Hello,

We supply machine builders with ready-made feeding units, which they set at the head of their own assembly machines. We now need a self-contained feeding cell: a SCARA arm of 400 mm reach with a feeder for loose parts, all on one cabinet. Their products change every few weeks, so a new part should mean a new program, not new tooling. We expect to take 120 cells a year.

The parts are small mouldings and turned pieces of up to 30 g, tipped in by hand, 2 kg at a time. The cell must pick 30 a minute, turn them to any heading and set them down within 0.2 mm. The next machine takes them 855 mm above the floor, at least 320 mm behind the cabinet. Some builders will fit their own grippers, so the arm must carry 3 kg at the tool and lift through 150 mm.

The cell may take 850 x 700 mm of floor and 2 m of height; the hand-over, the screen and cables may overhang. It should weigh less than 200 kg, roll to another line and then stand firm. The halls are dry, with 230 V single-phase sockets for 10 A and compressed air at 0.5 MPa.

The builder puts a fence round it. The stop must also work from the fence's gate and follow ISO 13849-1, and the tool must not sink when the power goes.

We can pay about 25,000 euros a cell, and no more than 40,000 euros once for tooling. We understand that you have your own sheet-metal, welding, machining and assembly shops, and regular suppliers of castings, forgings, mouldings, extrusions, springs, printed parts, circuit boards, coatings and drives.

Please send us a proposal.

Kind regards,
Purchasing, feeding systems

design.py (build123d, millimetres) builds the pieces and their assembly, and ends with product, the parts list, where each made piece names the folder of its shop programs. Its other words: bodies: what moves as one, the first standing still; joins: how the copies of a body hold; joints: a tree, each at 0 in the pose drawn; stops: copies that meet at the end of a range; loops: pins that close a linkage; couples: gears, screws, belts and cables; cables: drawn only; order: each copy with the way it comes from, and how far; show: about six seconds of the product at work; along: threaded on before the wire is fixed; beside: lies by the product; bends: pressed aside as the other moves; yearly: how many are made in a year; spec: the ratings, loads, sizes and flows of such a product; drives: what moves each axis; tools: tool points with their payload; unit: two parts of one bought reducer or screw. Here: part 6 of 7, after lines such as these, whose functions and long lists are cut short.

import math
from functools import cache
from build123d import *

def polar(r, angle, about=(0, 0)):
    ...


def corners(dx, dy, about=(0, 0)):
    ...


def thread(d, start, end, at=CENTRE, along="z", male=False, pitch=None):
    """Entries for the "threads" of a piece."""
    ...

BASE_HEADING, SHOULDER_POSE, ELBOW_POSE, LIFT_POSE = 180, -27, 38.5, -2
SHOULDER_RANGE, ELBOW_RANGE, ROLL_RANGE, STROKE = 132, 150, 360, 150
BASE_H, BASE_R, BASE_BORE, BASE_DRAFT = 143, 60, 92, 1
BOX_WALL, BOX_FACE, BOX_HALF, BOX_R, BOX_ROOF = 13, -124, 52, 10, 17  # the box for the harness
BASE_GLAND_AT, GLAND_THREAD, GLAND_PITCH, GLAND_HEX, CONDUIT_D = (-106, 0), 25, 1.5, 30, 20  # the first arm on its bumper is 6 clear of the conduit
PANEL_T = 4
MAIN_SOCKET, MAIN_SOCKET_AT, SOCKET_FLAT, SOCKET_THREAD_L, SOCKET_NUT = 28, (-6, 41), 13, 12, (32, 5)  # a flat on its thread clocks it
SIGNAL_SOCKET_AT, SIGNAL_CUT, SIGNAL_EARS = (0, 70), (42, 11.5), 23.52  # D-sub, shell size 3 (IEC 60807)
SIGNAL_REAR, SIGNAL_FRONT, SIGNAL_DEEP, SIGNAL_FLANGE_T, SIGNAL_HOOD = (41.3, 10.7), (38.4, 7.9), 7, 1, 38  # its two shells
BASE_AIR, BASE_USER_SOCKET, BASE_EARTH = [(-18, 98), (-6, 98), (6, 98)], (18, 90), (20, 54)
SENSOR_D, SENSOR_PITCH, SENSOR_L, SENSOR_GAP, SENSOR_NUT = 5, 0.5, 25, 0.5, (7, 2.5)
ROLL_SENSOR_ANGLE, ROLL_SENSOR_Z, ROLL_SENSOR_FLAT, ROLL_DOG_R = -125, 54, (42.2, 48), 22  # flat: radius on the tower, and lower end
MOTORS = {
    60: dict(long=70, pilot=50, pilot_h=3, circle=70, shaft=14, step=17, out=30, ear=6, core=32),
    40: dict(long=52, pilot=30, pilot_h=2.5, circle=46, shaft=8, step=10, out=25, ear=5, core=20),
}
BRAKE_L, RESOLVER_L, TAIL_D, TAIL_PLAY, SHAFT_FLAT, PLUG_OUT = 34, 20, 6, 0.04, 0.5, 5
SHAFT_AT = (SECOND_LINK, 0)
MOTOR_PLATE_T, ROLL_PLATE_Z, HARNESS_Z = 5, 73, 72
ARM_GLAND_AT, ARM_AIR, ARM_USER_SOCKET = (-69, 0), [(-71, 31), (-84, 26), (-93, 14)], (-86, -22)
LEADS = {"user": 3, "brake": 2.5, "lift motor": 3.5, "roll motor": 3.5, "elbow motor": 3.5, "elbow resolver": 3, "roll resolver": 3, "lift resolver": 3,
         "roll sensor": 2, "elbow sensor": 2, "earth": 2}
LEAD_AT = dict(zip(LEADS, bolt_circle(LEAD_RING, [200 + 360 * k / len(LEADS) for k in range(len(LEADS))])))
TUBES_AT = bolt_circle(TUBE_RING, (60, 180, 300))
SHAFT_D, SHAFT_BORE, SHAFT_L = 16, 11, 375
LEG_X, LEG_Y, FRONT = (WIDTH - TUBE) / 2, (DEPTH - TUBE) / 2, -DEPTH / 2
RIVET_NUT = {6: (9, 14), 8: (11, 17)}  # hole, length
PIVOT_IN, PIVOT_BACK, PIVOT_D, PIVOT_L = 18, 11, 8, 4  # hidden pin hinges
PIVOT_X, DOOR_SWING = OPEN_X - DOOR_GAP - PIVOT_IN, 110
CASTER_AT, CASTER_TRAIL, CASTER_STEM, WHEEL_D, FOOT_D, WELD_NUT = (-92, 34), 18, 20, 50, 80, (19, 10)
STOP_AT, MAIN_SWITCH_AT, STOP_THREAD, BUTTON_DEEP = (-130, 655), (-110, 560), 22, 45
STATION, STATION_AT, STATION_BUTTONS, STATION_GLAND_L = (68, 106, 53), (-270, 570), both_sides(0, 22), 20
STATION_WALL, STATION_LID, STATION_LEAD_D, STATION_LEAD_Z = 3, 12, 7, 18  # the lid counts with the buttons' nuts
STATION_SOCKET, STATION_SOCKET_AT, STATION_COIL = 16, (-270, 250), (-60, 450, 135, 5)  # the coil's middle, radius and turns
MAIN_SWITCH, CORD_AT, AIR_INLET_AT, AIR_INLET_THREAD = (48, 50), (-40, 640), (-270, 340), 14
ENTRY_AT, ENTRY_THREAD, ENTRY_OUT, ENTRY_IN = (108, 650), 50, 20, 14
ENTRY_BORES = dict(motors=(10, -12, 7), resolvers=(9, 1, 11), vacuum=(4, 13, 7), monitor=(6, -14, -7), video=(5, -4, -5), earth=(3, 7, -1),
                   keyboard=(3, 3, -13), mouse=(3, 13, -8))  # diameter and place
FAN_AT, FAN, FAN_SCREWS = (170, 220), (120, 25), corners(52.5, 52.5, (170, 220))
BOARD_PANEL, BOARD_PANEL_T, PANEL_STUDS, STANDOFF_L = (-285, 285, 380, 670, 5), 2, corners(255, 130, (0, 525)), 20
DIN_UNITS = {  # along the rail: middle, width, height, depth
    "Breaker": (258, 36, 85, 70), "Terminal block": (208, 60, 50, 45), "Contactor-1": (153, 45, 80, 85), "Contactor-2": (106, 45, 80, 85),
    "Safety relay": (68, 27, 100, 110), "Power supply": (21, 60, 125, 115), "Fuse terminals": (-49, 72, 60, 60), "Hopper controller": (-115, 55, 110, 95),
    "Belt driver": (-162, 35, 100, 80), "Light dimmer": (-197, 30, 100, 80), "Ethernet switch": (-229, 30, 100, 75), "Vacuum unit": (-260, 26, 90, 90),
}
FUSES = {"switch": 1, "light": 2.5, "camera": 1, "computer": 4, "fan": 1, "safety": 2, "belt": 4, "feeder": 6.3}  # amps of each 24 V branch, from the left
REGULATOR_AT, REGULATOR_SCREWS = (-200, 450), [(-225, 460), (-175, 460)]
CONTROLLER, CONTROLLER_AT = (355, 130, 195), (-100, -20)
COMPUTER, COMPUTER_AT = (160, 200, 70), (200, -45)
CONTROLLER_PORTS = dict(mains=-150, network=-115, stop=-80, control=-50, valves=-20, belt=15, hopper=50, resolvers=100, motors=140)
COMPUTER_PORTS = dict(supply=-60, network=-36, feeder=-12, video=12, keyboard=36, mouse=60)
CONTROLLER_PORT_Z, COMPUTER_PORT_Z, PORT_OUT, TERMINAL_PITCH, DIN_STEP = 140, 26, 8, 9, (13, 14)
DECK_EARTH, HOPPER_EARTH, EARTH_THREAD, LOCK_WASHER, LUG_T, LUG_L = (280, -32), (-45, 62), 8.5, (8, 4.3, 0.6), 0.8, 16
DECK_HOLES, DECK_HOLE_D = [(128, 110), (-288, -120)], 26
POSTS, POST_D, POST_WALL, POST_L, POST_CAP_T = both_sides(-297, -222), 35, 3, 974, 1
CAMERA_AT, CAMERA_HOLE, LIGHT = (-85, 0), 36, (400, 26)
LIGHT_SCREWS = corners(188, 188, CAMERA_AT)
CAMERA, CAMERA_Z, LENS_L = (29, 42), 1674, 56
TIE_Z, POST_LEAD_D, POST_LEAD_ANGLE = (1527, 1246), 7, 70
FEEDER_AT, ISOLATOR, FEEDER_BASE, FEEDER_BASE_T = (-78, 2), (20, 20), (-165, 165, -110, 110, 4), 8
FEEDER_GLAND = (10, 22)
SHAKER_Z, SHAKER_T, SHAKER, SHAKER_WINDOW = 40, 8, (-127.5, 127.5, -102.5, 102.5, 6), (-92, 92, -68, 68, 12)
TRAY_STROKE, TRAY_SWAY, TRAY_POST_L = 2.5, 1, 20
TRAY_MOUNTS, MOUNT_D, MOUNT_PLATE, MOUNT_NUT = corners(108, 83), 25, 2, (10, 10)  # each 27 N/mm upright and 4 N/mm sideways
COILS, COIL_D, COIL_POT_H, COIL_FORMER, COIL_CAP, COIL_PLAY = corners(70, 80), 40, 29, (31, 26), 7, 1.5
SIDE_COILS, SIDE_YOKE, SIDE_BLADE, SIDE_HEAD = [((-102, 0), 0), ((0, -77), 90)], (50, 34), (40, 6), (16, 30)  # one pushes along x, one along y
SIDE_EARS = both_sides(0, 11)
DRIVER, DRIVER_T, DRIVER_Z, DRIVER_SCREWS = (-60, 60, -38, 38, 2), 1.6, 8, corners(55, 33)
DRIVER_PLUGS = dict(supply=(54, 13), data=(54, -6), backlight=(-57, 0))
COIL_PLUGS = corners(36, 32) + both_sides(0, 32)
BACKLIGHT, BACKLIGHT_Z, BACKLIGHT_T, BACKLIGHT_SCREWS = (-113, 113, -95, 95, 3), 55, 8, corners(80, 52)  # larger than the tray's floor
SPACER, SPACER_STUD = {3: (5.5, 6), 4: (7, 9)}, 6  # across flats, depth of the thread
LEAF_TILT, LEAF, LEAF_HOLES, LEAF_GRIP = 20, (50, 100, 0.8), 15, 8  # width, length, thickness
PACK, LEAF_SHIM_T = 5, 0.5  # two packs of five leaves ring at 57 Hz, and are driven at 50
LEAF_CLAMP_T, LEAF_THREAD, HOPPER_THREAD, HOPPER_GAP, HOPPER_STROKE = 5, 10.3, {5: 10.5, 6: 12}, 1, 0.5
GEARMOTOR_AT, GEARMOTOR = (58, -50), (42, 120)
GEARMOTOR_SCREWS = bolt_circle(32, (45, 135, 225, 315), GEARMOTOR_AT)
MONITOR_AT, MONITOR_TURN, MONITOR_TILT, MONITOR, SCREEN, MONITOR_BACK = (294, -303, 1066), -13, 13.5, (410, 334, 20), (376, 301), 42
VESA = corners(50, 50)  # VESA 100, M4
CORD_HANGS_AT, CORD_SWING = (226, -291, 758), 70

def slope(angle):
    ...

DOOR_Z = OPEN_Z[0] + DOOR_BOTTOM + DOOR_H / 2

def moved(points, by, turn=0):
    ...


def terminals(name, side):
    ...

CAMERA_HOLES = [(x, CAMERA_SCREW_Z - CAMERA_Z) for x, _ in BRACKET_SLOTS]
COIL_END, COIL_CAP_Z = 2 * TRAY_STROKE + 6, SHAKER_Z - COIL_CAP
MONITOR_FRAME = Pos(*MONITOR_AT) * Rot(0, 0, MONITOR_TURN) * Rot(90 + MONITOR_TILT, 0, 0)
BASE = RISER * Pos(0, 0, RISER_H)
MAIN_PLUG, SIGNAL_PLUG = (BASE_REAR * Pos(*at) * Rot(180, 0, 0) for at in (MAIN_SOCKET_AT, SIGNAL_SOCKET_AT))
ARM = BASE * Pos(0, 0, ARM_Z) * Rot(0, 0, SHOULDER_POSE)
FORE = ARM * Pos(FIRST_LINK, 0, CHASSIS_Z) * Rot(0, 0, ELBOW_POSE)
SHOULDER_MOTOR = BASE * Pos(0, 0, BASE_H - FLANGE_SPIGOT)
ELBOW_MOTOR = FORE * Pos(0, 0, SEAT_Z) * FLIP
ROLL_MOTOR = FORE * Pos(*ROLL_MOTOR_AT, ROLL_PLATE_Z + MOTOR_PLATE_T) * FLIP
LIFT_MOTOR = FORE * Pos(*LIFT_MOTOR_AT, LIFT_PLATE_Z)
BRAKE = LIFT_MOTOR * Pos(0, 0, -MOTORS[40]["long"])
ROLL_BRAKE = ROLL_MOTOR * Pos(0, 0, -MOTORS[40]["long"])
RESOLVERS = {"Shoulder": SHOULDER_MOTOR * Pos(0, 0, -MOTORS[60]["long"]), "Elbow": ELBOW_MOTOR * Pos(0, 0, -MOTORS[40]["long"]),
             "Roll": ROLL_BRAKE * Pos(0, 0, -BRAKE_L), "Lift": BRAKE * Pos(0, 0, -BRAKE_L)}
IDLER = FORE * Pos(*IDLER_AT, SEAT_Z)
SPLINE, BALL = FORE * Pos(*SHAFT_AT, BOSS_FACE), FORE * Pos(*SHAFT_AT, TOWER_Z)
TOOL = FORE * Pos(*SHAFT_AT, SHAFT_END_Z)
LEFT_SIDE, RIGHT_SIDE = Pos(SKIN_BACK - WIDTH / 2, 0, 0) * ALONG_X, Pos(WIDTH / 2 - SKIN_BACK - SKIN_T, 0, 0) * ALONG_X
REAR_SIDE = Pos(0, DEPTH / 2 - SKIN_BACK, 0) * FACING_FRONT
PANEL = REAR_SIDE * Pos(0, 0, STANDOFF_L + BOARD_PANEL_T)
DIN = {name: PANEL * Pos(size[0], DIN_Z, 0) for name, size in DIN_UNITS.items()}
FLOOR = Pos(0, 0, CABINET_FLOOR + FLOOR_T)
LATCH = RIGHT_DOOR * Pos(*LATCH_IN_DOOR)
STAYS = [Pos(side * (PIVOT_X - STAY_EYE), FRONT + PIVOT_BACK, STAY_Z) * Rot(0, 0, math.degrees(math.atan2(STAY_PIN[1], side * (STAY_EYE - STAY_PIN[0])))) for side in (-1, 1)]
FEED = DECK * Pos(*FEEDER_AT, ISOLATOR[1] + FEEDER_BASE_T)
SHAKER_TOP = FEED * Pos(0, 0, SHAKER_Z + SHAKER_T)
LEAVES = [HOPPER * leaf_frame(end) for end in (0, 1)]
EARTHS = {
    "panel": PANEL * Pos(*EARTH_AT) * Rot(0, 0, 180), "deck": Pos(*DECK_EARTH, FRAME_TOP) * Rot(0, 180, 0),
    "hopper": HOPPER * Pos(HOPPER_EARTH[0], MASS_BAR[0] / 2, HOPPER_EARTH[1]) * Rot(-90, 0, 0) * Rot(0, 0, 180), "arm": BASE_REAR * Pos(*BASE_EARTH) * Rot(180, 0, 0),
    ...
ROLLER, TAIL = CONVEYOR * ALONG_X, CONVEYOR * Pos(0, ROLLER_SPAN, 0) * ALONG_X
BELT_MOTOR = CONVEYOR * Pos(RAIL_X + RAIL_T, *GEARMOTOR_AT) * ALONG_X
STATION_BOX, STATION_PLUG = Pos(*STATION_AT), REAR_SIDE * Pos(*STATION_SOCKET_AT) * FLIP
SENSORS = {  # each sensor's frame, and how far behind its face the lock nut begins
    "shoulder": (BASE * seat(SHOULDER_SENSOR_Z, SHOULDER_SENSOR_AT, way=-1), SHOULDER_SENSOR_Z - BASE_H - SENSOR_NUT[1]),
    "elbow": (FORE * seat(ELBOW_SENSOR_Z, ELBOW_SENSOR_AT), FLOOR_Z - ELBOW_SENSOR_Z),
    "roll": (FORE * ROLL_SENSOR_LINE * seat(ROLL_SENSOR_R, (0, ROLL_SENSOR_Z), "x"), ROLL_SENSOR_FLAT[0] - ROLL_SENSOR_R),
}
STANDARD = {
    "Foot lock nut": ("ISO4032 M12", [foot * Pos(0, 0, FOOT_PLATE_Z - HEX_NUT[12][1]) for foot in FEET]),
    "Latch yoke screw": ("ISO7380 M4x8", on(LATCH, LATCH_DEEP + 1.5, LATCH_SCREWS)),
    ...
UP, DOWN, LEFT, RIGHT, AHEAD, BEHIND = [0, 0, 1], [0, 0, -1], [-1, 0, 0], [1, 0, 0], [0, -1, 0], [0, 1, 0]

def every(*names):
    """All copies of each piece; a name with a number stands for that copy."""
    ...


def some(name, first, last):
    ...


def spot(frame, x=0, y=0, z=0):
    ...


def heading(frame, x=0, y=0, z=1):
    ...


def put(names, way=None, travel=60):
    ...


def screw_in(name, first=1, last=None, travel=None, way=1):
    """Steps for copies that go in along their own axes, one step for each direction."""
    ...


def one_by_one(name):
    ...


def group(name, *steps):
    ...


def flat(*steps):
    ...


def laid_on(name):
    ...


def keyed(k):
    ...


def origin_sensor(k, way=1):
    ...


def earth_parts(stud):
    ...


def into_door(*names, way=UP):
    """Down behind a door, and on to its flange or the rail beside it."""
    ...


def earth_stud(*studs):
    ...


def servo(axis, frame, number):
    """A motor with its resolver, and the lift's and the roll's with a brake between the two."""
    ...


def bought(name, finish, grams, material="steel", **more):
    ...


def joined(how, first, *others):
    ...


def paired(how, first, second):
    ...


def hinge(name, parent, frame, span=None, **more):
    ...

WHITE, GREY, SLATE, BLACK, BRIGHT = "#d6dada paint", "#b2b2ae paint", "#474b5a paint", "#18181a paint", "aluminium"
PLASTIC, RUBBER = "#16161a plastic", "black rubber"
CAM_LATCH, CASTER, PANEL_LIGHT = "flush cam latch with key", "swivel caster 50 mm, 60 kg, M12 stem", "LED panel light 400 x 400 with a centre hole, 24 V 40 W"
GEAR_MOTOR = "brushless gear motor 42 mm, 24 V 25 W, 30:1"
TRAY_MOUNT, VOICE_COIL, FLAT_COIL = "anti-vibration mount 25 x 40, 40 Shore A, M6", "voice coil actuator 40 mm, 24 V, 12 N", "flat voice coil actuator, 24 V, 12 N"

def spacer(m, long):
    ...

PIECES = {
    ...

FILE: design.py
    "Weld nut": bought("weld nut DIN 929 M12", WHITE, 14, threads=thread(12, 0, WELD_NUT[1])),
    **{name: bought(f"rivet nut M{m}", "zinc steel", m - 2, threads=thread(m, int(m == 6), -RIVET_NUT[m][1])) for name, m in (("Hinge rivet nut", 6), ("Deck rivet nut", 8))},
    "Foot pad": bought("levelling foot 80 mm, M12", "#3a3a3c plastic", 70, "PA6-GF30"),
    "Foot stud": bought("levelling foot 80 mm, M12", "zinc steel", 85, threads=thread(12, 28, 100, male=True)),
    "Caster fork": bought(CASTER, "zinc steel", 150, threads=thread(12, 0, CASTER_STEM, male=True)),
    "Caster wheel": bought(CASTER, PLASTIC, 40, "PA6"),
    "Side grommet": bought("blind grommet for a 36 mm hole", RUBBER, 9, "rubber EPDM"), "Deck grommet": bought("cable grommet for a 26 mm hole", RUBBER, 3, "rubber EPDM"),
    "Cable gland": {"bought": "GLAND M16", "finish": PLASTIC}, "Gland nut": bought("gland lock nut M16 x 1.5", PLASTIC, 2, "PA6", threads=thread(16, 0, 5, pitch=1.5)),
    "Entry gland": bought("split cable gland M50 with strain relief for eight cables", PLASTIC, 70, "PA6", threads=thread(ENTRY_THREAD, 0, -ENTRY_IN, male=True, pitch=1.5)),
    "Entry gland nut": bought("split lock nut M50 x 1.5", PLASTIC, 9, "PA6", threads=thread(ENTRY_THREAD, 0, 7, pitch=1.5)),
    "Air inlet": bought("push-in bulkhead union for 6 mm tube", "nickel", 25, "brass", threads=thread(AIR_INLET_THREAD, 0, -14, male=True, pitch=1)),
    "Air inlet nut": bought("lock nut M14 x 1", "nickel", 3, "brass", threads=thread(AIR_INLET_THREAD, 0, 4, pitch=1)),
    "Stop button": bought("emergency stop switch 22 mm, two NC contacts, 24 V 3 A", "red plastic", 60, "PA6", threads=thread(STOP_THREAD, 0, -12, male=True, pitch=1.5)),
    "Reset button": bought("push-button switch 22 mm, one NO contact, 24 V 3 A", "blue plastic", 40, "PA6", threads=thread(STOP_THREAD, 0, -12, male=True, pitch=1.5)),
    "Button nut": bought("ring nut M22 x 1.5", PLASTIC, 2, "PA6", threads=thread(STOP_THREAD, 0, 6, pitch=1.5)),
    "Gate station": bought("station box for two 22 mm buttons, IP65, with their nuts, terminals and two glands", "yellow plastic", 190, "PC V0",
                           threads=thread(STOP_THREAD, STATION[2], STATION[2] - STATION_LID, STATION_BUTTONS, pitch=1.5)),
    "Station socket": bought("keyed round connector M16, 12 poles, 60 V 3 A", "nickel", 30, "brass", threads=thread(STATION_SOCKET, 0, -9, male=True, pitch=0.75)),
    "Station socket nut": bought("lock nut M16 x 0.75", "nickel", 3, "brass", threads=thread(STATION_SOCKET, 0, 4, pitch=0.75)),
    "Main switch": bought("main switch, 2 poles, 230 V 20 A, for a 22 mm hole", PLASTIC, 110, "PC V0", threads=thread(STOP_THREAD, 0, 11, male=True, pitch=1.5)),
    "Main switch knob": bought("padlockable knob for a 22 mm main switch", "red plastic", 35, "PA6", threads=thread(STOP_THREAD, 0, 12, pitch=1.5)),
    "Fan": bought("fan 120 mm 24 V 3 W", PLASTIC, 150, "PBT-GF30", threads=thread(4, 0, FAN[1], corners(52.5, 52.5))),
    "Mounting rail": bought("top-hat rail 35 x 7.5, EN 60715", "zinc steel", 185),
    **{name: bought(what, finish, grams, "PC V0") for name, what, finish, grams in (
        ("Breaker", "circuit breaker, 2 poles, 230 V 10 A, with 30 mA earth-leakage trip", "white plastic", 220), ("Terminal block", "terminal blocks, 230 V and 24 V, 20 A", "grey plastic", 120),
        ("Contactor", "safety contactor, 3 poles and a mirror contact, 230 V 12 A, 24 V coil", "dark grey plastic", 380),
        ("Safety relay", "two-channel safety relay 24 V with monitored reset and delayed contacts", "yellow plastic", 220),
        ("Power supply", "power supply 230 V to 24 V 15 A, with fuse", BRIGHT, 1000),
        ("Fuse terminals", f"fuse terminal blocks 24 V for 5 x 20 fuses, {', '.join(f'{amps} A' for amps in FUSES.values())}", "grey plastic", 140),
        ("Hopper controller", "vibratory feeder controller 230 V 1 A, 20 to 120 Hz", "grey plastic", 450),
        ("Belt driver", "brushless motor driver 24 V 5 A", "dark grey plastic", 200), ("Light dimmer", "LED dimmer 24 V 3 A", "dark grey plastic", 180),
        ("Ethernet switch", "Ethernet switch, 5 ports, 24 V 3 W", "blue plastic", 200),
        ("Vacuum unit", "vacuum ejector with 24 V solenoid valve and vacuum switch", "white plastic", 250))},
    "Earth lug": bought("ring terminal M4 for the earth wire", "tin", 1, "copper"), "Earth lock washer": bought("toothed lock washer DIN 6798 M4", "zinc steel", 0.2),
    "Air regulator": bought("filter regulator with shut-off valve, 0.5 MPa", BRIGHT, 300, "aluminium"),
    "Robot controller": bought("four-axis robot controller with servo drivers, an output for two brakes, separate control supply and position back-up batteries, 230 V 1000 VA", "#c9c9c4 paint", 6200),
    "Vision computer": bought("fanless vision computer 24 V 60 W", BLACK, 2200, "aluminium"),
    # bought: vision, feeder, hopper, conveyor and desk
    "Light frame": bought(PANEL_LIGHT, BLACK, 2100, "aluminium",
                          threads=thread(4, 0, -9, moved(LIGHT_SCREWS, (-CAMERA_AT[0], -CAMERA_AT[1])))),
    "Light diffuser": bought(PANEL_LIGHT, "white plastic", 800, "acrylic"),
    "Camera": bought("5 megapixel camera, 2/3 inch, C mount, 12 V 3 W", BLACK, 90, "aluminium",
                     threads=thread(3, -CAMERA[0] / 2, 5 - CAMERA[0] / 2, CAMERA_HOLES, "y") + thread(25.4, 0, 6, pitch=0.794)),
    "Lens": bought("C-mount lens, 25 mm", BLACK, 80, "aluminium", threads=thread(25.4, 0, 4, male=True, pitch=0.794)),
    "Post cap": bought("ribbed end plug for 35 x 3 tube", "grey plastic", 4, "LDPE"),
    "Upper cable tie": bought("cable tie 3.6 x 200", PLASTIC, 1, "PA6"), "Lower cable tie": bought("cable tie 3.6 x 200, trimmed", PLASTIC, 1, "PA6"),
    "Spiral wrap": bought("spiral cable wrap 12 mm, 0.6 m", "#e4e6f2 plastic", 14, "LDPE", flexible=True),
    "Isolator": bought("anti-vibration mount 20 x 20, 40 Shore A, M6", RUBBER, 18, "rubber NR", threads=thread(6, 0, -10, male=True) + thread(6, ISOLATOR[1], ISOLATOR[1] - 12)),
    "Tray mount": bought(TRAY_MOUNT, RUBBER, 19, "rubber NR"), "Tray mount foot": bought(TRAY_MOUNT, "zinc steel", 9, threads=thread(6, 0, -FEEDER_BASE_T, male=True)),
    "Tray mount cap": bought(TRAY_MOUNT, "zinc steel", 11, threads=thread(6, SHAKER_Z, SHAKER_Z - MOUNT_NUT[1])),
    "Coil magnet": bought(VOICE_COIL, "nickel", 190, threads=thread(5, 0, 10)), "Voice coil": bought(VOICE_COIL, "copper", 50, "copper", threads=thread(4, SHAKER_Z, COIL_CAP_Z)),
    "Side magnet": bought(FLAT_COIL, "nickel", 290, threads=thread(5, 0, 10, SIDE_EARS)),
    "Side coil": bought(FLAT_COIL, "copper", 40, "copper", threads=thread(4, SHAKER_Z, COIL_CAP_Z, SIDE_EARS)),
    "Board spacer": spacer(3, DRIVER_Z), "Backlight spacer": spacer(4, BACKLIGHT_Z), "Tray post": spacer(4, TRAY_POST_L),
    "Backlight": bought("LED backlight panel 226 x 190, 24 V 12 W", "white plastic", 390, "acrylic", threads=thread(4, 0, SPACER_STUD + 1, BACKLIGHT_SCREWS)),
    "Hopper magnet": bought("vibrator solenoid with armature, 230 V 15 W", "#2a2a24 paint", 750),
    "Hopper armature": bought("vibrator solenoid with armature, 230 V 15 W", "blackened steel", 150),
    "Conveyor belt": bought("endless antistatic PVC belt 150 x 2", "#357a60 rubber", 370, "PVC"),
    "Gear motor": bought(GEAR_MOTOR, "#c0c0c0 paint", 800, threads=thread(4, 0, -9, moved(GEARMOTOR_SCREWS, (-GEARMOTOR_AT[0], -GEARMOTOR_AT[1])))),
    "Gear motor shaft": bought(GEAR_MOTOR, "steel", 20),
    "Monitor pole": bought("monitor pole with VESA 100 head", BLACK, 1100), "Monitor head": bought("monitor pole with VESA 100 head", BLACK, 500),
    "Monitor": bought("19 inch monitor 230 V 25 W", "#1c1e24 plastic", 2000, "ABS", threads=thread(4, -MONITOR_BACK, 10 - MONITOR_BACK, VESA)),
    "Screen": bought("19 inch monitor 230 V 25 W", "#070c12 plastic", 1100, "glass"),
    "Keyboard": bought("USB keyboard", "#2a2c33 plastic", 550, "ABS"), "Mouse": bought("USB mouse", "#2a2c33 plastic", 80, "ABS"),
    "Camera adapter": bought("power adapter 24 V to 12 V 1 A", PLASTIC, 90, "ABS"), "Mains plug": bought("mains plug 230 V 13 A, fused and earthed", "white plastic", 50, "PVC"),
    **{name: {"bought": standard} for name, (standard, _) in STANDARD.items()},
}
for screw in ("Deck screw", "Carrier bolt", "Bracket screw"):
    PIECES[screw]["finish"] = "zinc steel"
PIECES["Carrier nut"]["finish"] = "blackened steel"

BODIES = {
    "cell": ["Deck-1"],
    "first arm": every("First arm", "Shoulder flexspline", "Shoulder cross-roller ring", "Shoulder hub O-ring", "Shoulder hub screw", "Shoulder dog", "Dog screw", "Elbow bumper",
                       "Elbow bumper screw", "Elbow flexspline", "Elbow cross-roller ring", "Elbow arm O-ring", "Elbow gear washer", "Elbow gear screw"),
    "second arm": every("Chassis", "Arm cover", "Elbow circular spline", "Elbow motor O-ring", "Elbow spline screw", "Elbow stator", "Elbow resolver", "Elbow motor screw",
                        "Roll stator", "Roll brake", "Roll resolver", "Lift stator", "Lift brake", "Lift resolver", "Brake screw", *some("Resolver screw", 3, 8), "Motor screw",
                        "Roll motor plate", "Lift motor plate", "Motor plate washer", "Roll plate screw", "Lift plate screw", "Nut holder", "Tower dowel", "Guide pin", "Tower screw",
                        "Nut bearing", "Spline nut screw", "Ball nut screw", "Idler housing", "Idler bearing outer ring", "Idler spacer", "Idler screw",
                        "First roll belt", "Second roll belt", "Lift belt", *some("Origin sensor", 2, 3), *some("Sensor nut", 2, 3), *earth_parts("chassis"),
                        "Harness plate", "Harness plate screw", "Arm gland", "Arm gland nut", "User socket-2", *some("Air fitting", 4, 5), "Red air fitting",
                        "Front cover screw", "Rear cover screw"),
    "spline nut": every("Spline nut", "Spline pulley", "Spline pulley screw", "Roll dog"),
    "shaft": every("Spline shaft", "Stop collar", "Collar screw", "Damper", "Thrust washer", "Tool holder", "Tool set screw", "Nozzle", "Nozzle set screw", "Nozzle fitting",
                   "Suction cup"),
    "shoulder rotor": every("Shoulder rotor", "Shoulder resolver rotor", "Shoulder wave generator", "Shoulder set screw"),
    "elbow rotor": every("Elbow rotor", "Elbow resolver rotor", "Elbow wave generator", "Elbow set screw"),
    "roll rotor": every("Roll rotor", "Roll brake disc", "Roll resolver rotor", "Small pulley", "Pulley key-1", "Pulley set screw-1"),
    "idler": every("Idler shaft", "Idler bearing inner ring", "Idler sleeve", "Idler flange", "Idler key", "Wide pulley", "Idler pulley", "Idler washer", "Idler top screw"),
    "ball nut": every("Ball nut", "Nut pulley", "Nut pulley screw"),
    "lift rotor": every("Lift rotor", "Brake disc", "Lift resolver rotor", "Motor pulley-1", "Pulley key-2", "Pulley set screw-2"),
    "drive roller": every("Drive roller", "Motor pulley-2", "Pulley key-3", "Pulley set screw-3", *some("Roller bearing inner ring", 1, 2)),
    "belt motor": every("Gear motor shaft", "Motor pulley-3", "Pulley key-4", "Pulley set screw-4"),
    "tail roller": every("Tail roller", *some("Roller bearing outer ring", 3, 4)),
    "tray mounts": every("Tray mount"),
    "tray": every("Shaker frame", "Tray mount cap", "Mount screw", "Voice coil", "Side coil", "Coil screw", "Tray post", "Tray", "Tray screw"),
    "chute": every("Chute", "Chute screw", "Hopper top bar", "Hopper armature", "Armature screw", *some("Leaf clamp", 3, 4), *some("Leaf screw", 5, 8)),
    "left door": every("Left door", "Stay stud-1", "Stay eye washer-1", "Stay screw-1", "Door earth stud-1", *earth_parts("left door")),
    "right door": every("Right door", "Latch", "Latch yoke", "Latch yoke screw", "Stay stud-2", "Stay eye washer-2", "Stay screw-2", "Door earth stud-2", *earth_parts("right door")),
    "left stay": ["Door stay-1"], "right stay": ["Door stay-2"],
    "latch": every("Latch spindle", "Latch tongue", "Latch tongue screw"), "mains plug": every("Mains plug"),
}

JOINS = [
    # the cabinet and the riser are MIG welded, the sheets by stitches
    *(j for rail in ("Door sill", "Door rail") for j in joined("weld", rail, "Leg-1", "Leg-2")), *joined("weld", "Rear rail", "Leg-3", "Leg-4"),
    *(j for rail in ("Side rail", "Deck rail") for j in joined("weld", f"{rail}-1", "Leg-1", "Leg-4") + joined("weld", f"{rail}-2", "Leg-2", "Leg-3")),
    *paired("weld", every("Corner plate"), ["Door sill-1", "Door sill-1", "Rear rail-1", "Rear rail-1"]),
    *paired("weld", every("Weld nut"), sorted(every("Corner plate") * 2)),
    *joined("weld", "Left sheet", "Leg-2", "Leg-3"), *joined("weld", "Right sheet", "Leg-1", "Leg-4"), *joined("weld", "Rear sheet", "Leg-3", "Leg-4"),
    *joined("weld", "Floor sheet", "Side rail", "Door sill", "Rear rail-1"), *joined("weld", "Mullion", "Door sill", "Door rail"),
    *joined("weld", "Riser tube", "Riser foot", "Riser top"),
    *paired("crimp", every("Hinge rivet nut"), ["Door sill-1"] * 2 + ["Door rail-1"] * 2 + ["Door sill-1"] * 2),
    *paired("crimp", every("Deck rivet nut"), ["Deck rail-2"] * 3 + ["Deck rail-1"] * 3),
    # self-clinching standoffs and nuts: pressing squeezes the sheet into their undercuts, which lock them
    *joined("press", "Panel standoff", "Rear sheet"), *joined("press", "Floor nut", "Floor sheet"), *joined("press", "Panel nut", "Electrical panel"),
    *paired("press", every("Stay stud", "Door earth stud"), every("Left door", "Right door") * 2),
    *joined("snap", "Mounting rail", *DIN_UNITS), *joined("snap", "Side grommet", "Left sheet"), *joined("snap", "Deck grommet", "Deck"),
    *paired("clamp", every("Post clamp"), every("Post") * 2), *joined("clamp", "Stop collar", "Spline shaft"),
    *joined("press", "Spline shaft", "Damper", "Thrust washer"), *paired("press", every("Post cap"), every("Post")), *joined("press", "Suction cup", "Nozzle"),
    *joined("press", "Tower dowel", "Chassis"), *joined("press", "Guide pin", "Nut holder"), *joined("press", "Base dowel", "Riser top"),
    *joined("press", "Idler bearing outer ring", "Idler housing"), *joined("press", "Idler bearing inner ring", "Idler shaft"),
    *paired("press", every("Roller bearing outer ring"), every("Left rail", "Right rail", "Tail roller", "Tail roller")),
    *paired("press", every("Roller bearing inner ring"), every("Drive roller", "Drive roller", "Tail axle", "Tail axle")),
    *(j for axis in RESOLVERS for j in joined("glue", f"{axis} resolver rotor", f"{axis} rotor")), *joined("glue", "Brake disc", "Lift rotor"), *joined("glue", "Roll brake disc", "Roll rotor"),
    *joined("tie", "Post-1", "Upper cable tie", "Lower cable tie"), *joined("tie", "Spiral wrap-1", "Upper cable tie"),
    *joined("rests", "Deck", "Keyboard", "Mouse", "Camera adapter"),
]

THROW = heading(LEAVES[0])

JOINTS = [
    # Bumpers stop the shoulder at 134 degrees and the elbow at 152. The controller's work zone keeps the second arm off the monitor and out from behind the base.
    hinge("shoulder", "cell", ARM, [-SHOULDER_RANGE - SHOULDER_POSE, SHOULDER_RANGE - SHOULDER_POSE], moves="first arm"),
    hinge("elbow", "first arm", FORE, [-ELBOW_RANGE - ELBOW_POSE, ELBOW_RANGE - ELBOW_POSE], moves="second arm"),
    hinge("roll", "second arm", SPLINE, [-ROLL_RANGE, ROLL_RANGE], moves="spline nut"),
    {"name": "lift", "type": "slide", "on": "spline nut", "moves": "shaft", "at": spot(SPLINE), "axis": UP, "range": [-STROKE - LIFT_POSE, -LIFT_POSE], "after": {"shoulder": -60}},
    hinge("shoulder rotor", "cell", SHOULDER_MOTOR), hinge("elbow rotor", "second arm", ELBOW_MOTOR),
    hinge("roll rotor", "second arm", ROLL_MOTOR), hinge("idler", "second arm", IDLER),
    hinge("ball nut", "second arm", BALL), hinge("lift rotor", "second arm", LIFT_MOTOR),
    hinge("conveyor", "cell", ROLLER, moves="drive roller", axis=LEFT), hinge("tail roller", "cell", TAIL, axis=LEFT), hinge("belt motor", "cell", BELT_MOTOR, axis=LEFT),
    # the tray floats on its rubber mounts; it also sways along y, and rocks when its coils are driven unequally
    {"name": "sway", "type": "slide", "on": "cell", "moves": "tray mounts", "at": spot(SHAKER_TOP), "axis": RIGHT, "range": [-TRAY_SWAY, TRAY_SWAY]},
    {"name": "tray", "type": "slide", "on": "tray mounts", "moves": "tray", "at": spot(SHAKER_TOP), "axis": UP, "range": [-TRAY_STROKE, TRAY_STROKE]},
    {"name": "hopper", "type": "slide", "on": "cell", "moves": "chute", "at": spot(LEAVES[0], y=LEAF[1] / 2), "axis": THROW, "range": [-HOPPER_STROKE, HOPPER_STROKE]},
    hinge("left door", "cell", Pos(-PIVOT_X, FRONT + PIVOT_BACK, DOOR_Z), [0, DOOR_SWING], axis=DOWN, after={"latch": 90, "mains plug": CORD_SWING, "right door": DOOR_SWING}),
    hinge("right door", "cell", Pos(PIVOT_X, FRONT + PIVOT_BACK, DOOR_Z), [0, DOOR_SWING], after={"latch": 90, "mains plug": CORD_SWING}),
    hinge("left stay", "left door", STAYS[0]), hinge("right stay", "right door", STAYS[1]),
    hinge("latch", "right door", LATCH, axis=AHEAD, holds_by=["Latch spindle-1", "Latch-1"]),
    hinge("mains plug", "cell", Pos(*CORD_HANGS_AT), [0, CORD_SWING], axis=AHEAD, slack=True),
]

# Every screw in the arm, the feeder, the hopper and the conveyor's drive, and the doors' pins, goes in with medium threadlocker. Those in gears and stops are of class 12.9.
ORDER = flat(
    # the cabinet is welded and coated first
    group("floor", put("Floor sheet"), screw_in("Floor nut")), group("rear", put("Rear sheet"), screw_in("Panel standoff", way=-1)),
    [group(f"corner {k}", put(f"Corner plate-{k}"), screw_in("Weld nut", 2 * k - 1, 2 * k)) for k in range(1, 5)],
    put("Door sill"), put("Leg-1", RIGHT), put("Leg-2", LEFT), put("Side rail", BEHIND), put("Leg-3, Leg-4", BEHIND), put("Rear rail-1", BEHIND),
    put("@floor", UP), put("Door rail", UP), put("Rear rail-2", UP), put("Deck rail", UP), put("Mullion", AHEAD), [put(f"@corner {k}", DOWN) for k in range(1, 5)],
    put("Left sheet", LEFT), put("Right sheet", RIGHT), put("@rear", BEHIND), screw_in("Hinge rivet nut"), screw_in("Deck rivet nut"),
    put("Caster fork-1, Caster wheel-1", DOWN), put("Caster fork-2, Caster wheel-2", DOWN), put("Caster fork-3, Caster wheel-3", DOWN), put("Caster fork-4, Caster wheel-4", DOWN),
    [step for k in range(1, 5) for step in (group(f"foot {k}", put(f"Foot pad-{k}, Foot stud-{k}"), put(f"Foot lock nut-{k}", UP)), put(f"@foot {k}", DOWN))],
    # the electrics
    put("Fan", AHEAD), screw_in("Fan screw"), put("Air inlet", BEHIND), put("Air inlet nut", AHEAD), put("Station socket", BEHIND), put("Station socket nut", AHEAD),
    earth_stud("frame", "right strap", "left strap"),
    group("electrical panel", put("Electrical panel"), screw_in("Panel nut"), put("Mounting rail", AHEAD), screw_in("Rail screw"), [put(name, AHEAD, 20) for name in DIN_UNITS],
          put("Air regulator", AHEAD), screw_in("Regulator screw"), earth_stud("panel")),
    {"put": ["@electrical panel"], "path": [[0, -60, 0], [0, 0, 420]]}, screw_in("Panel screw"),
    put("Robot controller, Vision computer", UP, 660), screw_in("Floor screw"),
    put("Stop button-1", RIGHT), put("Button nut", LEFT), {"put": every("Main switch"), "path": [[-60, 0, 0], [0, 0, 240]]}, put("Main switch knob", RIGHT, 20),
    put("Cable gland-1", RIGHT), put("Gland nut", LEFT, 20), screw_in("Side grommet"),
    put("Entry gland", RIGHT), put("Entry gland nut", LEFT, 20), put("Door magnet", AHEAD), put("Hinge washer", UP, 10),
    group("left door", put("Left door"), put("Stay stud-1, Door earth stud-1", DOWN, 12), into_door(*earth_parts("left door"))), put("@left door", AHEAD),
    group("right door", put("Right door"), put("Stay stud-2, Door earth stud-2", DOWN, 12), into_door(*earth_parts("right door")), put("Latch, Latch spindle", AHEAD),
          put("Latch yoke", BEHIND), screw_in("Latch yoke screw")), put("@right door", AHEAD),
    into_door(*some("Hinge pin", 1, 2)), into_door(*some("Hinge pin", 3, 4), way=DOWN), into_door("Stay washer", "Door stay", "Stay pin", "Stay eye washer", "Stay screw"),
    {"put": every("Latch tongue"), "path": [[0, 60, 0]]}, screw_in("Latch tongue screw", travel=60),
    # the deck with the riser
    group("riser", put("Riser foot"), put("Riser tube", UP), put("Riser top", UP), screw_in("Base dowel")),
    group("deck", put("Deck"), put("@riser", UP), screw_in("Riser screw"), screw_in("Deck grommet"), earth_stud("deck")), put("@deck", UP), screw_in("Deck screw"),
    # the arm, from the base out
    servo("Shoulder", SHOULDER_MOTOR, 1), servo("Elbow", ELBOW_MOTOR, 2), servo("Roll", ROLL_MOTOR, 3), servo("Lift", LIFT_MOTOR, 4),
    group("shoulder drive", put("Motor flange"), put("Shoulder pilot O-ring", DOWN), put("@Shoulder motor", DOWN), screw_in("Shoulder motor screw"),
          put("Shoulder wave generator", UP), screw_in("Shoulder set screw", travel=12)),
    group("shoulder gear", put("Shoulder circular spline, Shoulder cross-roller ring, Shoulder flexspline"), put("Shoulder motor O-ring", DOWN), put("Shoulder hub O-ring", UP)),
    group("first arm", put("First arm"), put("Shoulder dog", DOWN), screw_in("Dog screw"), put("Elbow bumper", UP), screw_in("Elbow bumper screw")),
    group("elbow gear", put("Elbow circular spline, Elbow cross-roller ring, Elbow flexspline"), put("Elbow motor O-ring", UP), put("Elbow arm O-ring", DOWN)),
    # the idler's bearings are pressed on by their inner rings, and then into the housing by their outer rings
    group("idler shaft", put("Idler shaft"), put("Idler bearing outer ring-1, Idler bearing inner ring-1", UP), put("Idler sleeve", UP), put("Idler spacer", UP),
          put("Idler bearing outer ring-2, Idler bearing inner ring-2", UP)),
    group("idler", put("Idler housing"), put("@idler shaft", UP), put("Idler flange", UP), put("Idler key", heading(IDLER, 1, 0, 0), 5), put("Wide pulley", UP)),
    group("chassis", put("Chassis"), put("@Elbow motor", UP), screw_in("Elbow motor screw"), put("Elbow wave generator", DOWN),
          screw_in("Elbow set screw", travel=10), put("Tower dowel", UP), origin_sensor(2), earth_stud("chassis"),
          put("Nut bearing-1, Spline nut", DOWN), screw_in("Spline nut screw"), put("@idler", UP, 110), screw_in("Idler screw"), put("Spline pulley", UP, 90),
          screw_in("Spline pulley screw"), laid_on("Second roll belt"), screw_in("Roll dog"), origin_sensor(3),
          put("Idler pulley", UP), put("Idler washer", UP), screw_in("Idler top screw")),
    group("roll drive", put("Roll motor plate"), put("@Roll motor", UP), screw_in("Motor screw", 1, 2), keyed(1), put("Small pulley", DOWN), screw_in("Pulley set screw", 1, 1)),
    group("lift drive", put("Lift motor plate"), put("@Lift motor", DOWN), screw_in("Motor screw", 3, 4), keyed(2), put("Motor pulley-1", UP), screw_in("Pulley set screw", 2, 2)),
    # the ball nut never leaves its shaft: holder and pulley go on over the shaft's top. The spline nut, whose balls are caged, takes the shaft with their marks in line.
    group("nut holder", put("Nut holder"), put("Guide pin", UP, 15)),
    group("screw shaft", put("Spline shaft, Ball nut, Nut bearing-2"), put("@nut holder", UP, 200), screw_in("Ball nut screw"), put("Nut pulley", UP, 180), screw_in("Nut pulley screw")),
    group("nozzle", put("Nozzle"), put("Nozzle fitting", UP), put("Suction cup", DOWN)),
    group("tool", put("Tool holder"), put("@nozzle", DOWN), screw_in("Nozzle set screw", travel=18)),
    group("harness plate", put("Harness plate"), put("Arm gland", UP), put("Arm gland nut", DOWN), screw_in("User socket", 2, 2), screw_in("Air fitting", 4, 5),
          put("Red air fitting", UP)),
    group("base panel", put("Base panel"), put("Main socket", RIGHT), put("Main socket nut", LEFT), put("Signal socket", RIGHT), screw_in("Jack post"),
          screw_in("User socket", 1, 1), screw_in("Air fitting", 1, 3), earth_stud("arm")),
    group("arm", put("Base"), put("@shoulder drive", UP, 110), screw_in("Flange screw"), put("@shoulder gear", UP), screw_in("Shoulder spline screw"),
          put("Bumper", UP), screw_in("Bumper screw"), put("Base gland", UP), put("@base panel", RIGHT), screw_in("Base panel screw"),
          origin_sensor(1, -1), put("@first arm", UP), screw_in("Shoulder hub screw"),
          put("@elbow gear", UP), put("Elbow gear washer", UP), screw_in("Elbow gear screw"), put("@chassis", UP), screw_in("Elbow spline screw"),
          put("@roll drive", UP, 70), screw_in("Motor plate washer", 1, 3), screw_in("Roll plate screw"), laid_on("First roll belt"), put("@screw shaft", UP, 190), screw_in("Tower screw"),
          put("@lift drive", UP, 140), screw_in("Motor plate washer", 4, 5), screw_in("Lift plate screw"), laid_on("Lift belt"),
          put("Thrust washer", UP), put("Damper-2", UP), put("Stop collar-2", UP), put("Damper-1", DOWN, 70), put("Stop collar-1", DOWN, 70),
          screw_in("Collar screw", travel=20),
          put("@tool", DOWN), screw_in("Tool set screw", travel=16),
          put("@harness plate", UP), screw_in("Harness plate screw"),
          put("Arm cover", UP, 290), screw_in("Front cover screw"), screw_in("Rear cover screw")),
    put("@arm", UP), one_by_one("Base bolt"), put("Signal plug", RIGHT, 20), screw_in("Signal plug screw"),
    # the conveyor; its belt is tensioned and tracked by the jack screws before the axle's screws are tightened
    group("tail roller", put("Tail roller"), put("Tail axle", RIGHT, 160), put("Roller bearing outer ring-3, Roller bearing inner ring-3", LEFT),
          put("Roller bearing outer ring-4, Roller bearing inner ring-4", RIGHT)),
    group("right rail", put("Right rail"), put("Roller bearing outer ring-2, Roller bearing inner ring-2", LEFT)),
    group("gear motor", put("Gear motor, Gear motor shaft"), keyed(4)),
    group("conveyor", put("Left rail"), put("Roller bearing outer ring-1, Roller bearing inner ring-1", RIGHT), put("Belt bed", RIGHT), screw_in("Bed screw", 1, 3),
          put("Drive roller", RIGHT),
          put("Take-up block-1", LEFT), screw_in("Jack screw", 1, 1), put("@tail roller", RIGHT), screw_in("Axle washer", 1, 1), screw_in("Axle screw", 1, 1),
          put("Conveyor belt", RIGHT, 200), put("@right rail", RIGHT), screw_in("Bed screw", 4, 6),
          put("Take-up block-2", RIGHT), screw_in("Jack screw", 2, 2), screw_in("Axle washer", 2, 2), screw_in("Axle screw", 2, 2),
          put("Left conveyor leg", LEFT), put("Right conveyor leg", RIGHT), screw_in("Conveyor leg screw"),
          {"put": ["@gear motor"], "path": [[-30, 0, 0], [0, 0, -70]]},
          screw_in("Gear motor screw"), keyed(3), put("Motor pulley-2, Motor pulley-3", RIGHT), screw_in("Pulley set screw", 3, 4), laid_on("Drive belt"),
          put("Belt guard", RIGHT), screw_in("Guard screw"), put("Tail pan", DOWN, 30), screw_in("Pan screw")),
    {"put": ["@conveyor"], "path": [[0, 0, 10], [0, 150, 0]]}, one_by_one("Conveyor foot screw"),
    # the feeder; the magnets float in their holes, and are centred on their coils once the frame is on
    group("backlight", put("Backlight"), screw_in("Backlight spacer")),
    group("feeder", put("Feeder base"), [put(f"Tray mount-{k}, Tray mount foot-{k}, Tray mount cap-{k}", UP) for k in range(1, 5)],
          [put(f"Coil magnet-{k}, Voice coil-{k}", UP) for k in range(1, 5)], [put(f"Side magnet-{k}, Side coil-{k}", UP) for k in (1, 2)], screw_in("Feeder base screw"),
          put("Board spacer", UP), put("Coil driver board", UP), screw_in("Board screw"), put("Shaker frame", UP), screw_in("Mount screw"), screw_in("Coil screw"),
          put("Tray post", UP), put("@backlight", UP, 70), screw_in("Backlight screw"), put("Feeder long wall", UP, 80),
          put("Feeder left wall, Feeder right wall", UP, 80), screw_in("Wall screw"), put("Cable gland-2", RIGHT), put("Tray", UP), screw_in("Tray screw")),
    screw_in("Isolator", 1, 4), put("@feeder", UP, 30), screw_in("Feeder foot screw"),
    # the hopper; once the leaves are tight, the magnet is slid against a feeler from the front, and screwed down through the top bar
    group("hopper mass", put("Hopper mass"), put("Counterweight-1", AHEAD), put("Counterweight-2", BEHIND), screw_in("Counterweight screw"), earth_stud("hopper")),
    put("Hopper stand", UP), screw_in("Stand screw"), screw_in("Isolator", 5, 8), put("@hopper mass", UP, 40), screw_in("Hopper foot screw"),
    group("armature", put("Hopper top bar"), put("Hopper armature", DOWN), screw_in("Armature screw")),
    put("Hopper magnet", UP), screw_in("Leaf spring", 1, 2, 10),
    [step for k in range(1, PACK) for step in screw_in("Leaf shim", 4 * k - 3, 4 * k, 10) + screw_in("Leaf spring", 2 * k + 1, 2 * k + 2, 10)],
    screw_in("Leaf clamp", 1, 2, 10), screw_in("Leaf screw", 1, 4),
    put("@armature", heading(LEAVES[0], 0, 1, 0), 70), screw_in("Leaf clamp", 3, 4, 10), screw_in("Leaf screw", 5, 8), screw_in("Magnet screw", travel=95),
    put("Chute", UP, 30), screw_in("Chute screw"),
    # posts, light and camera; a clamp is pinched before the bolts in its ears are tightened, so that its slit can close
    [group(f"post {k}", put(f"Post-{k}"), put(f"Post clamp-{k}", DOWN), screw_in("Pinch screw", k, k)) for k in (1, 2)],
    put("@post 1", UP), put("@post 2", UP), screw_in("Post foot screw"),
    group("camera", put("Camera"), put("Lens", DOWN)),
    group("light", put("Light carrier"), put("Post clamp-3, Post clamp-4", UP), screw_in("Carrier bolt"), screw_in("Carrier nut"),
          put("Light frame, Light diffuser", DOWN), screw_in("Light screw"),
          put("Camera bracket", UP), screw_in("Bracket washer"), screw_in("Bracket screw"), put("@camera", BEHIND), screw_in("Camera screw")),
    put("@light", UP, 170), screw_in("Pinch screw", 3, 4), screw_in("Post cap"),
    laid_on("Spiral wrap"), {"put": every("Upper cable tie", "Lower cable tie"), "in_place": "tied"},
    # the desk
    put("Keyboard", UP, 40), {"put": every("Mouse"), "path": [[0, -20, 0], [0, 0, 40]]}, put("Camera adapter", UP, 40), put("Monitor pole", UP), screw_in("Pole screw"), put("Monitor head", UP),
    put("Monitor, Screen", heading(MONITOR_FRAME)), screw_in("Monitor screw"),
    put("Mains plug", AHEAD), group("gate station", put("Gate station"), put("Stop button-2, Reset button", UP)), put("@gate station", UP),
)


# ------------------------------------------------------------------ cables and tubes
BEND = 4  # radius, in diameters; the air tubes in the arm take 3
LOOMS = {1: 682, -1: 455}
ORANGE, GREEN_YELLOW, PALE = "#d9731a rubber", "green yellow rubber", "#e3e4d2 plastic"
LEAD_FINISH = {"brake": "red rubber", "earth": GREEN_YELLOW}


def within(body, frame, *points):
    return [(body, spot(frame, *p)) for p in points]


def with_bodies(points):
    return [(p[0], Vector(p[1])) if isinstance(p[0], str) else ("cell", Vector(p)) for p in points]


def straight_runs(d, *points, bend=BEND):
    """From corner to corner, with round bends."""
    points = with_bodies(points)
    ways = [(b[1] - a[1]).normalized() for a, b in zip(points, points[1:])]
    through = [[points[0][0], list(points[0][1]), list(ways[0])]]
    for (body, corner), before, after in zip(points[1:], ways, ways[1:]):
        back = bend * d * slope(before.get_angle(after) / 2)
        through += [[body, list(corner - before * back), list(before)], [body, list(corner + after * back), list(after)]]
    return through + [[points[-1][0], list(points[-1][1]), list(ways[-1])]]


def curve(*points):
    """A free curve through the points; the first and the last only give its direction at the ends."""
    points = with_bodies(points)
    return [[body, list(p), list(((p - a).normalized() + (b - p).normalized()).normalized())] for (_, a), (body, p), (_, b) in zip(points, points[1:], points[2:])]


def cable(d, finish, *lengths):
    return {"d": d, "finish": finish, "through": [point for length in lengths for point in length]}


def lead(d, finish, *points):
    return cable(d, finish, straight_runs(d, *points))


def terminal(name, k, side, out=26):
    """Out of a unit's terminal in the upper (1) or lower (-1) row, and on to the loom."""
    x, y, z = spot(DIN[name], *terminals(name, side)[k], DIN_UNITS[name][3] - DIN_STEP[1])
    return [(x, y, z), (x, y - out, z), (x, y - out, LOOMS[side])]


def link(d, finish, side, first, second):
    return lead(d, finish, *terminal(*first, side), *terminal(*second, side)[::-1])


def fuse(branch):
    """The fused side of a branch, in the lower row."""
    return "Fuse terminals", list(FUSES).index(branch)


def controller_port(name):
    x, y, z = spot(FLOOR * Pos(*CONTROLLER_AT), CONTROLLER_PORTS[name], -CONTROLLER[1] / 2 - PORT_OUT, CONTROLLER_PORT_Z)
    return [(x, y - 55, z + 160), (x, y - 55, z), (x, y, z)]


def computer_port(name):
    x, y, z = spot(FLOOR * Pos(*COMPUTER_AT), COMPUTER_PORTS[name], COMPUTER[1] / 2 + PORT_OUT, COMPUTER_PORT_Z)
    return [(x, y + 35, z + 230), (x, y + 35, z), (x, y, z)]


def entry(name, outside, inside):
    """Inward through the gland in the right side."""
    _, dy, dz = ENTRY_BORES[name]
    return [(x, ENTRY_AT[0] + dy, ENTRY_AT[1] + dz) for x in (outside, inside)]


def behind(at, start, end, aside=0):
    """Inward from the back of a switch in the right side."""
    return within("cell", RIGHT_SIDE, *((at[0] + aside, at[1], z) for z in (start, end)))


def deck_hole(k, dx, dy, above, below=LOOMS[1]):
    return [(DECK_HOLES[k][0] + dx, DECK_HOLES[k][1] + dy, z) for z in (above, below)]


def beside_post(d, turn, *levels):
    return [(*polar((POST_D + d) / 2 + 0.05, POST_LEAD_ANGLE + turn, POSTS[0]), z) for z in levels]


def station_lead(side, y, up, finish):
    """From the gate station's gland along one wall to a button's contacts."""
    way = (1.5, STATION_WALL - STATION[1] / 2), (1.5, -44), (24, -36), (24, y), (STOP_THREAD / 2, y)
    return lead(2, finish, *within("cell", STATION_BOX, *((side * u, v, STATION_LEAD_Z + up) for u, v in way)))


def plug_of(body, frame, half, z, out):
    """Into the plug of a motor, brake or resolver."""
    return within(body, frame, (-half - PLUG_OUT - out, 0, z), (-half - PLUG_OUT, 0, z))


def from_arm_gland(at, down_to):
    x, y = ARM_GLAND_AT[0] + at[0], ARM_GLAND_AT[1] + at[1]
    return within("second arm", FORE, (x, y, HARNESS_Z + PANEL_T - 2), (x, y, down_to))


def from_base_gland(at, down_to, to, deep):
    """Down from the conduit, and in a slack bight to the back of a fitting that stands so deep in the base's panel."""
    x, y = BASE_GLAND_AT[0] + at[0], BASE_GLAND_AT[1] + at[1]
    return within("cell", BASE, (x, y, BASE_H - 2), (x, y, down_to), (BASE_GLAND_AT[0] + 26, *to), (BOX_FACE - PANEL_T + deep, *to))


def base_lead(name):
    """The end of one of the harness' leads in the base."""
    x, y = LEAD_AT[name]
    if name == "user":
        return lead(LEADS[name], RUBBER, *from_base_gland((x, y), 112, BASE_USER_SOCKET, 9))
    if name.endswith(("resolver", "sensor")):
        return lead(LEADS[name], RUBBER, *from_base_gland((x, y), 104, (2 * x, SIGNAL_SOCKET_AT[1]), SIGNAL_DEEP))
    return lead(LEADS[name], LEAD_FINISH.get(name, ORANGE), *from_base_gland((x, y), 90, (MAIN_SOCKET_AT[0] + y, MAIN_SOCKET_AT[1] - x), SOCKET_THREAD_L))


def arm_lead(name, down_to, way, *end):
    finish = LEAD_FINISH.get(name, ORANGE if name.endswith("motor") else RUBBER)
    return lead(LEADS[name], finish, *from_arm_gland(LEAD_AT[name], down_to), *within("second arm", FORE, *way), *end)


def arm_plug(frame, z, out=16):
    return plug_of("second arm", frame, 20, z, out)


def to_sensor(name, out, body="second arm"):
    return within(body, SENSORS[name][0], (0, 0, SENSOR_L + out), (0, 0, SENSOR_L))


def to_lug(stud, out, high=0, body="cell"):
    """Down to an earth stud, and into its lug."""
    return within(body, EARTHS[stud] * Pos(0, 0, LOCK_WASHER[2]), *[(LUG_L + out, 0, high)] * bool(high), (LUG_L + out, 0, 2), (LUG_L, 0, 2))


def door_strap(name, side):
    """A slack loop from the door's stud to the frame's."""
    loop = [(side * x, y, z) for x, y, z in ((244, -222, 132), (226, -198, 150), (208, -206, 136), (224, -215, 114))]
    ends = [to_lug(f"{name} door", -10, body=f"{name} door"), to_lug(f"{name} strap", -10)[::-1]]
    return cable(3, GREEN_YELLOW, curve(*ends[0], *loop, (side * 255, -215, 109), *ends[1]))


def air_tube(*points):
    return cable(4, "blue plastic", straight_runs(4, *points, bend=3))


def coil_lead(finish, low, high):
    """From the board along the base, and up to a coil's lead-out."""
    return lead(1.6, finish, *within("cell", FEED, *((*p, PLUG_Z) for p in low)), *within("tray", FEED, *((*p, SHAKER_Z - COIL_CAP / 2) for p in high)))


def coil_leads(s, finish):
    """One core of each coil's pair, so far off the middle."""
    ways = []
    for (x, y), (cx, cy) in zip(COIL_PLUGS, COILS):
        ways.append(([(x + s, y), (x + s, y + math.copysign(16, y))], [(x + s, cy + s), (cx - math.copysign(COIL_FORMER[0] / 2, cx), cy + s)]))
    (_, rear), (_, front) = COIL_PLUGS[len(COILS):]
    left, ahead = (SIDE_COILS[k][0][k] + SIDE_HEAD[0] / 2 for k in (0, 1))
    ways.append(([(s, rear), (s, rear + 14 + s), (-62 - s, rear + 14 + s)], [(-72 - s, 8 - s), (left, 8 - s)]))
    ways.append(([(s, front), (s, front - 10)], [(s, front - 16), (s, ahead)]))
    return [coil_lead(finish, *way) for way in ways]


def feeder_lead(name, dy):
    """From the board through the gland and down the deck's hole."""
    x, y = DRIVER_PLUGS[name]
    gland_y, gland_z = FEEDER_GLAND[0] + dy, FEEDER_GLAND[1]
    return [*within("cell", FEED, (x, y, PLUG_Z), (x + 26, y, PLUG_Z), (115, gland_y, gland_z), (182, gland_y, gland_z)),
            *deck_hole(0, -5, 2 * dy, spot(FEED, z=gland_z)[2], LOOMS[-1] - 30)]


PLUG_Z, PAIR = DRIVER_Z + DRIVER_T + 4, [(1.25, "red rubber"), (-1.25, RUBBER)]
BACKLIGHT_PAIR = [(1, "red rubber"), (-1, RUBBER)]
MOTOR_PLUG = {size: 10 - m["long"] for size, m in MOTORS.items()}
RESOLVER_PLUG = -RESOLVER_L / 2
CONDUIT_ARCH = [(279, 134, 1378), (226, 162, 1434), (172, 188, 1447), (120, 211, 1420), (94, 226, 1335)]
CORD_COIL = [
    (402, -52, 652), (406, -100, 720), (372, -152, 790), (330, -172, 816), (286, -180, 832), (262, -216, 830), (264, -268, 794), (286, -300, 742), (306, -316, 690),
    (309, -316, 635), (310, -314, 585), (313, -310, 526),
    (324, -302, 494), (345, -286, 481), (365, -269, 494), (372, -260, 526), (368, -254, 604), (374, -232, 715), (362, -194, 790), (308, -174, 844),
    (257, -200, 858), (239, -258, 822), (261, -287, 757), (301, -296, 697), (345, -294, 677), (387, -268, 704), (391, -225, 753), (352, -180, 806), (304, -168, 856),
    (248, -198, 868), (227, -262, 821), (248, -295, 746), (289, -304, 676), (349, -306, 636), (394, -284, 645), (398, -250, 704), (382, -208, 770), (345, -164, 806),
    (294, -160, 846),
    (238, -198, 856), (215, -264, 822), CORD_HANGS_AT,
]
CORD_DROP = [(253, -293, 682), (283, -296, 564), (278, -302, 447)]
FERRITE = (22, CORD_COIL[8:12])
STATION_LEAD = [(*polar(STATION_COIL[2], 270 + 45 * k, STATION_COIL[:2]), 4 + max(8 * STATION_COIL[3] - 8 - k, 0)) for k in range(8 * STATION_COIL[3] - 1)]

ARM_CABLES = [
    lead(10, RUBBER, *within("cell", MAIN_PLUG, (0, 0, MAIN_SOCKET + 2), (0, 0, 72)), *entry("motors", 441, 280), (280, 96, 406), *controller_port("motors")),
    lead(9, RUBBER, *within("cell", SIGNAL_PLUG, (0, 0, SIGNAL_HOOD), (0, 0, 92)), *entry("resolvers", 461, 292), (292, 109, 394), *controller_port("resolvers")),
    lead(5, ORANGE, *within("cell", MAIN_PLUG, (0, 0, -SOCKET_THREAD_L), (0, 0, -36)), *plug_of("cell", SHOULDER_MOTOR, 30, MOTOR_PLUG[60], 22)),
    lead(3, RUBBER, *within("cell", SIGNAL_PLUG, (4, 3, -SIGNAL_DEEP), (4, 3, -24)), *plug_of("cell", RESOLVERS["Shoulder"], 20, RESOLVER_PLUG, 20)),
    lead(2, RUBBER, *within("cell", SIGNAL_PLUG, (-4, -3, -SIGNAL_DEEP), (-4, -3, -50)), *to_sensor("shoulder", 24, "cell")),
    *(base_lead(name) for name in LEADS),
    *(air_tube(*from_base_gland(at, 124, to, 6)) for at, to in zip(TUBES_AT[::-1], BASE_AIR)),
    *(air_tube(*from_arm_gland(at, 52), *within("second arm", FORE, (*to, 52), (*to, HARNESS_Z - 5))) for at, to in zip(TUBES_AT[::2] + TUBES_AT[1:2], ARM_AIR)),
    cable(CONDUIT_D, RUBBER, curve(*within("cell", BASE, *((*BASE_GLAND_AT, BASE_H + z) for z in (-20, 0, 55))), (324, 110, 1200), *(("first arm", p) for p in CONDUIT_ARCH),
                                   *within("second arm", FORE, *((*ARM_GLAND_AT, HARNESS_Z + PANEL_T + z) for z in (33, 16, 0, -20))))),
    arm_lead("elbow motor", 50, [(-34, -36, 50), (-22, -41, 52)], *arm_plug(ELBOW_MOTOR, MOTOR_PLUG[40])),
    arm_lead("elbow resolver", 54, [(-38, -24, 58), (-24, -38, 72)], *arm_plug(RESOLVERS["Elbow"], RESOLVER_PLUG, 13)),
    arm_lead("roll motor", 40, [(-36, -32, 40), (24, -34, 40), (24, -30, 119)], *arm_plug(ROLL_MOTOR, MOTOR_PLUG[40], 24)),
    arm_lead("roll resolver", 36, [(-32, -28, 36), (29, -29, 36), (29, -24, 139), (29, -24, 173)], *arm_plug(RESOLVERS["Roll"], RESOLVER_PLUG, 20)),
    arm_lead("lift motor", 32, [(-34, -36, 32), (36, -38, 32), (40, -30, 75)], *arm_plug(LIFT_MOTOR, MOTOR_PLUG[40])),
    arm_lead("brake", 27, [(-32, -31, 27), (28, -31, 27)], *arm_plug(BRAKE, -BRAKE_L / 2)),
    # from the lift's brake on to the roll's
    lead(LEADS["brake"], LEAD_FINISH["brake"], *arm_plug(BRAKE, 4 - BRAKE_L / 2, 15)[::-1], *within("second arm", FORE, (60, -17.5, 66), (60, -17.5, 130)),
         *arm_plug(ROLL_BRAKE, -BRAKE_L / 2)),
    arm_lead("lift resolver", 22, [(-30, -33, 22), (30, -34, 22)], *arm_plug(RESOLVERS["Lift"], RESOLVER_PLUG)),
    arm_lead("user", 48, [(ARM_USER_SOCKET[0] - 4, ARM_USER_SOCKET[1] - 5, 48), (*ARM_USER_SOCKET, HARNESS_Z + PANEL_T - 9)]),
    arm_lead("elbow sensor", 46, [], *to_sensor("elbow", 14)),
    arm_lead("roll sensor", 44, [(-32, -34, 44), (20, -46.5, ROLL_SENSOR_Z)], *to_sensor("roll", 5)),
    arm_lead("earth", 56, [], *to_lug("chassis", 10, 20, "second arm")),
    # the vacuum tube; its bight beside the cabinet pays out the stroke and the sweep
    cable(4, PALE, curve(*within("shaft", TOOL, (0, 0, 0), (0, 0, 4), (0, 0, SHAFT_L), (0, 0, SHAFT_L + 10))),
          curve(*within("second arm", FORE, (*SHAFT_AT, 290), (*SHAFT_AT, 312), (171, 0, 340), (150, 0, 359), (118, 0, 356), (72, 0, 330)),
                ("first arm", (72, 170, 1370)), ("first arm", (196, 160, 1309)), (308, 150, 1241), (352, 142, 1178),
                (370, 140, 1105), (398, 146, 1000), (406, 160, 880), (408, 186, 700), (410, 192, 560), (408, 160, 505), (404, 126, 545), (402, 121, 600), (402, 121, 640)),
          straight_runs(4, (402, 121, 620), *entry("vacuum", 402, 310), (310, 90, 700), (-226, 90, 700), *terminal("Vacuum unit", 1, 1)[::-1])),
    lead(6, "blue plastic", *within("cell", REAR_SIDE, (*AIR_INLET_AT, 6), (*AIR_INLET_AT, STANDOFF_L + BOARD_PANEL_T + 24)),
         *within("cell", PANEL * Pos(*REGULATOR_AT), (AIR_INLET_AT[0] - REGULATOR_AT[0], -10, 24), (-20, -10, 24))),
    lead(6, "blue plastic", *within("cell", PANEL * Pos(*REGULATOR_AT), (20, -10, 24), (50, -10, 24), (50, -10, 145)),
         *within("cell", DIN["Vacuum unit"], *((*terminals("Vacuum unit", -1)[1], z) for z in (145, 76)))),
]
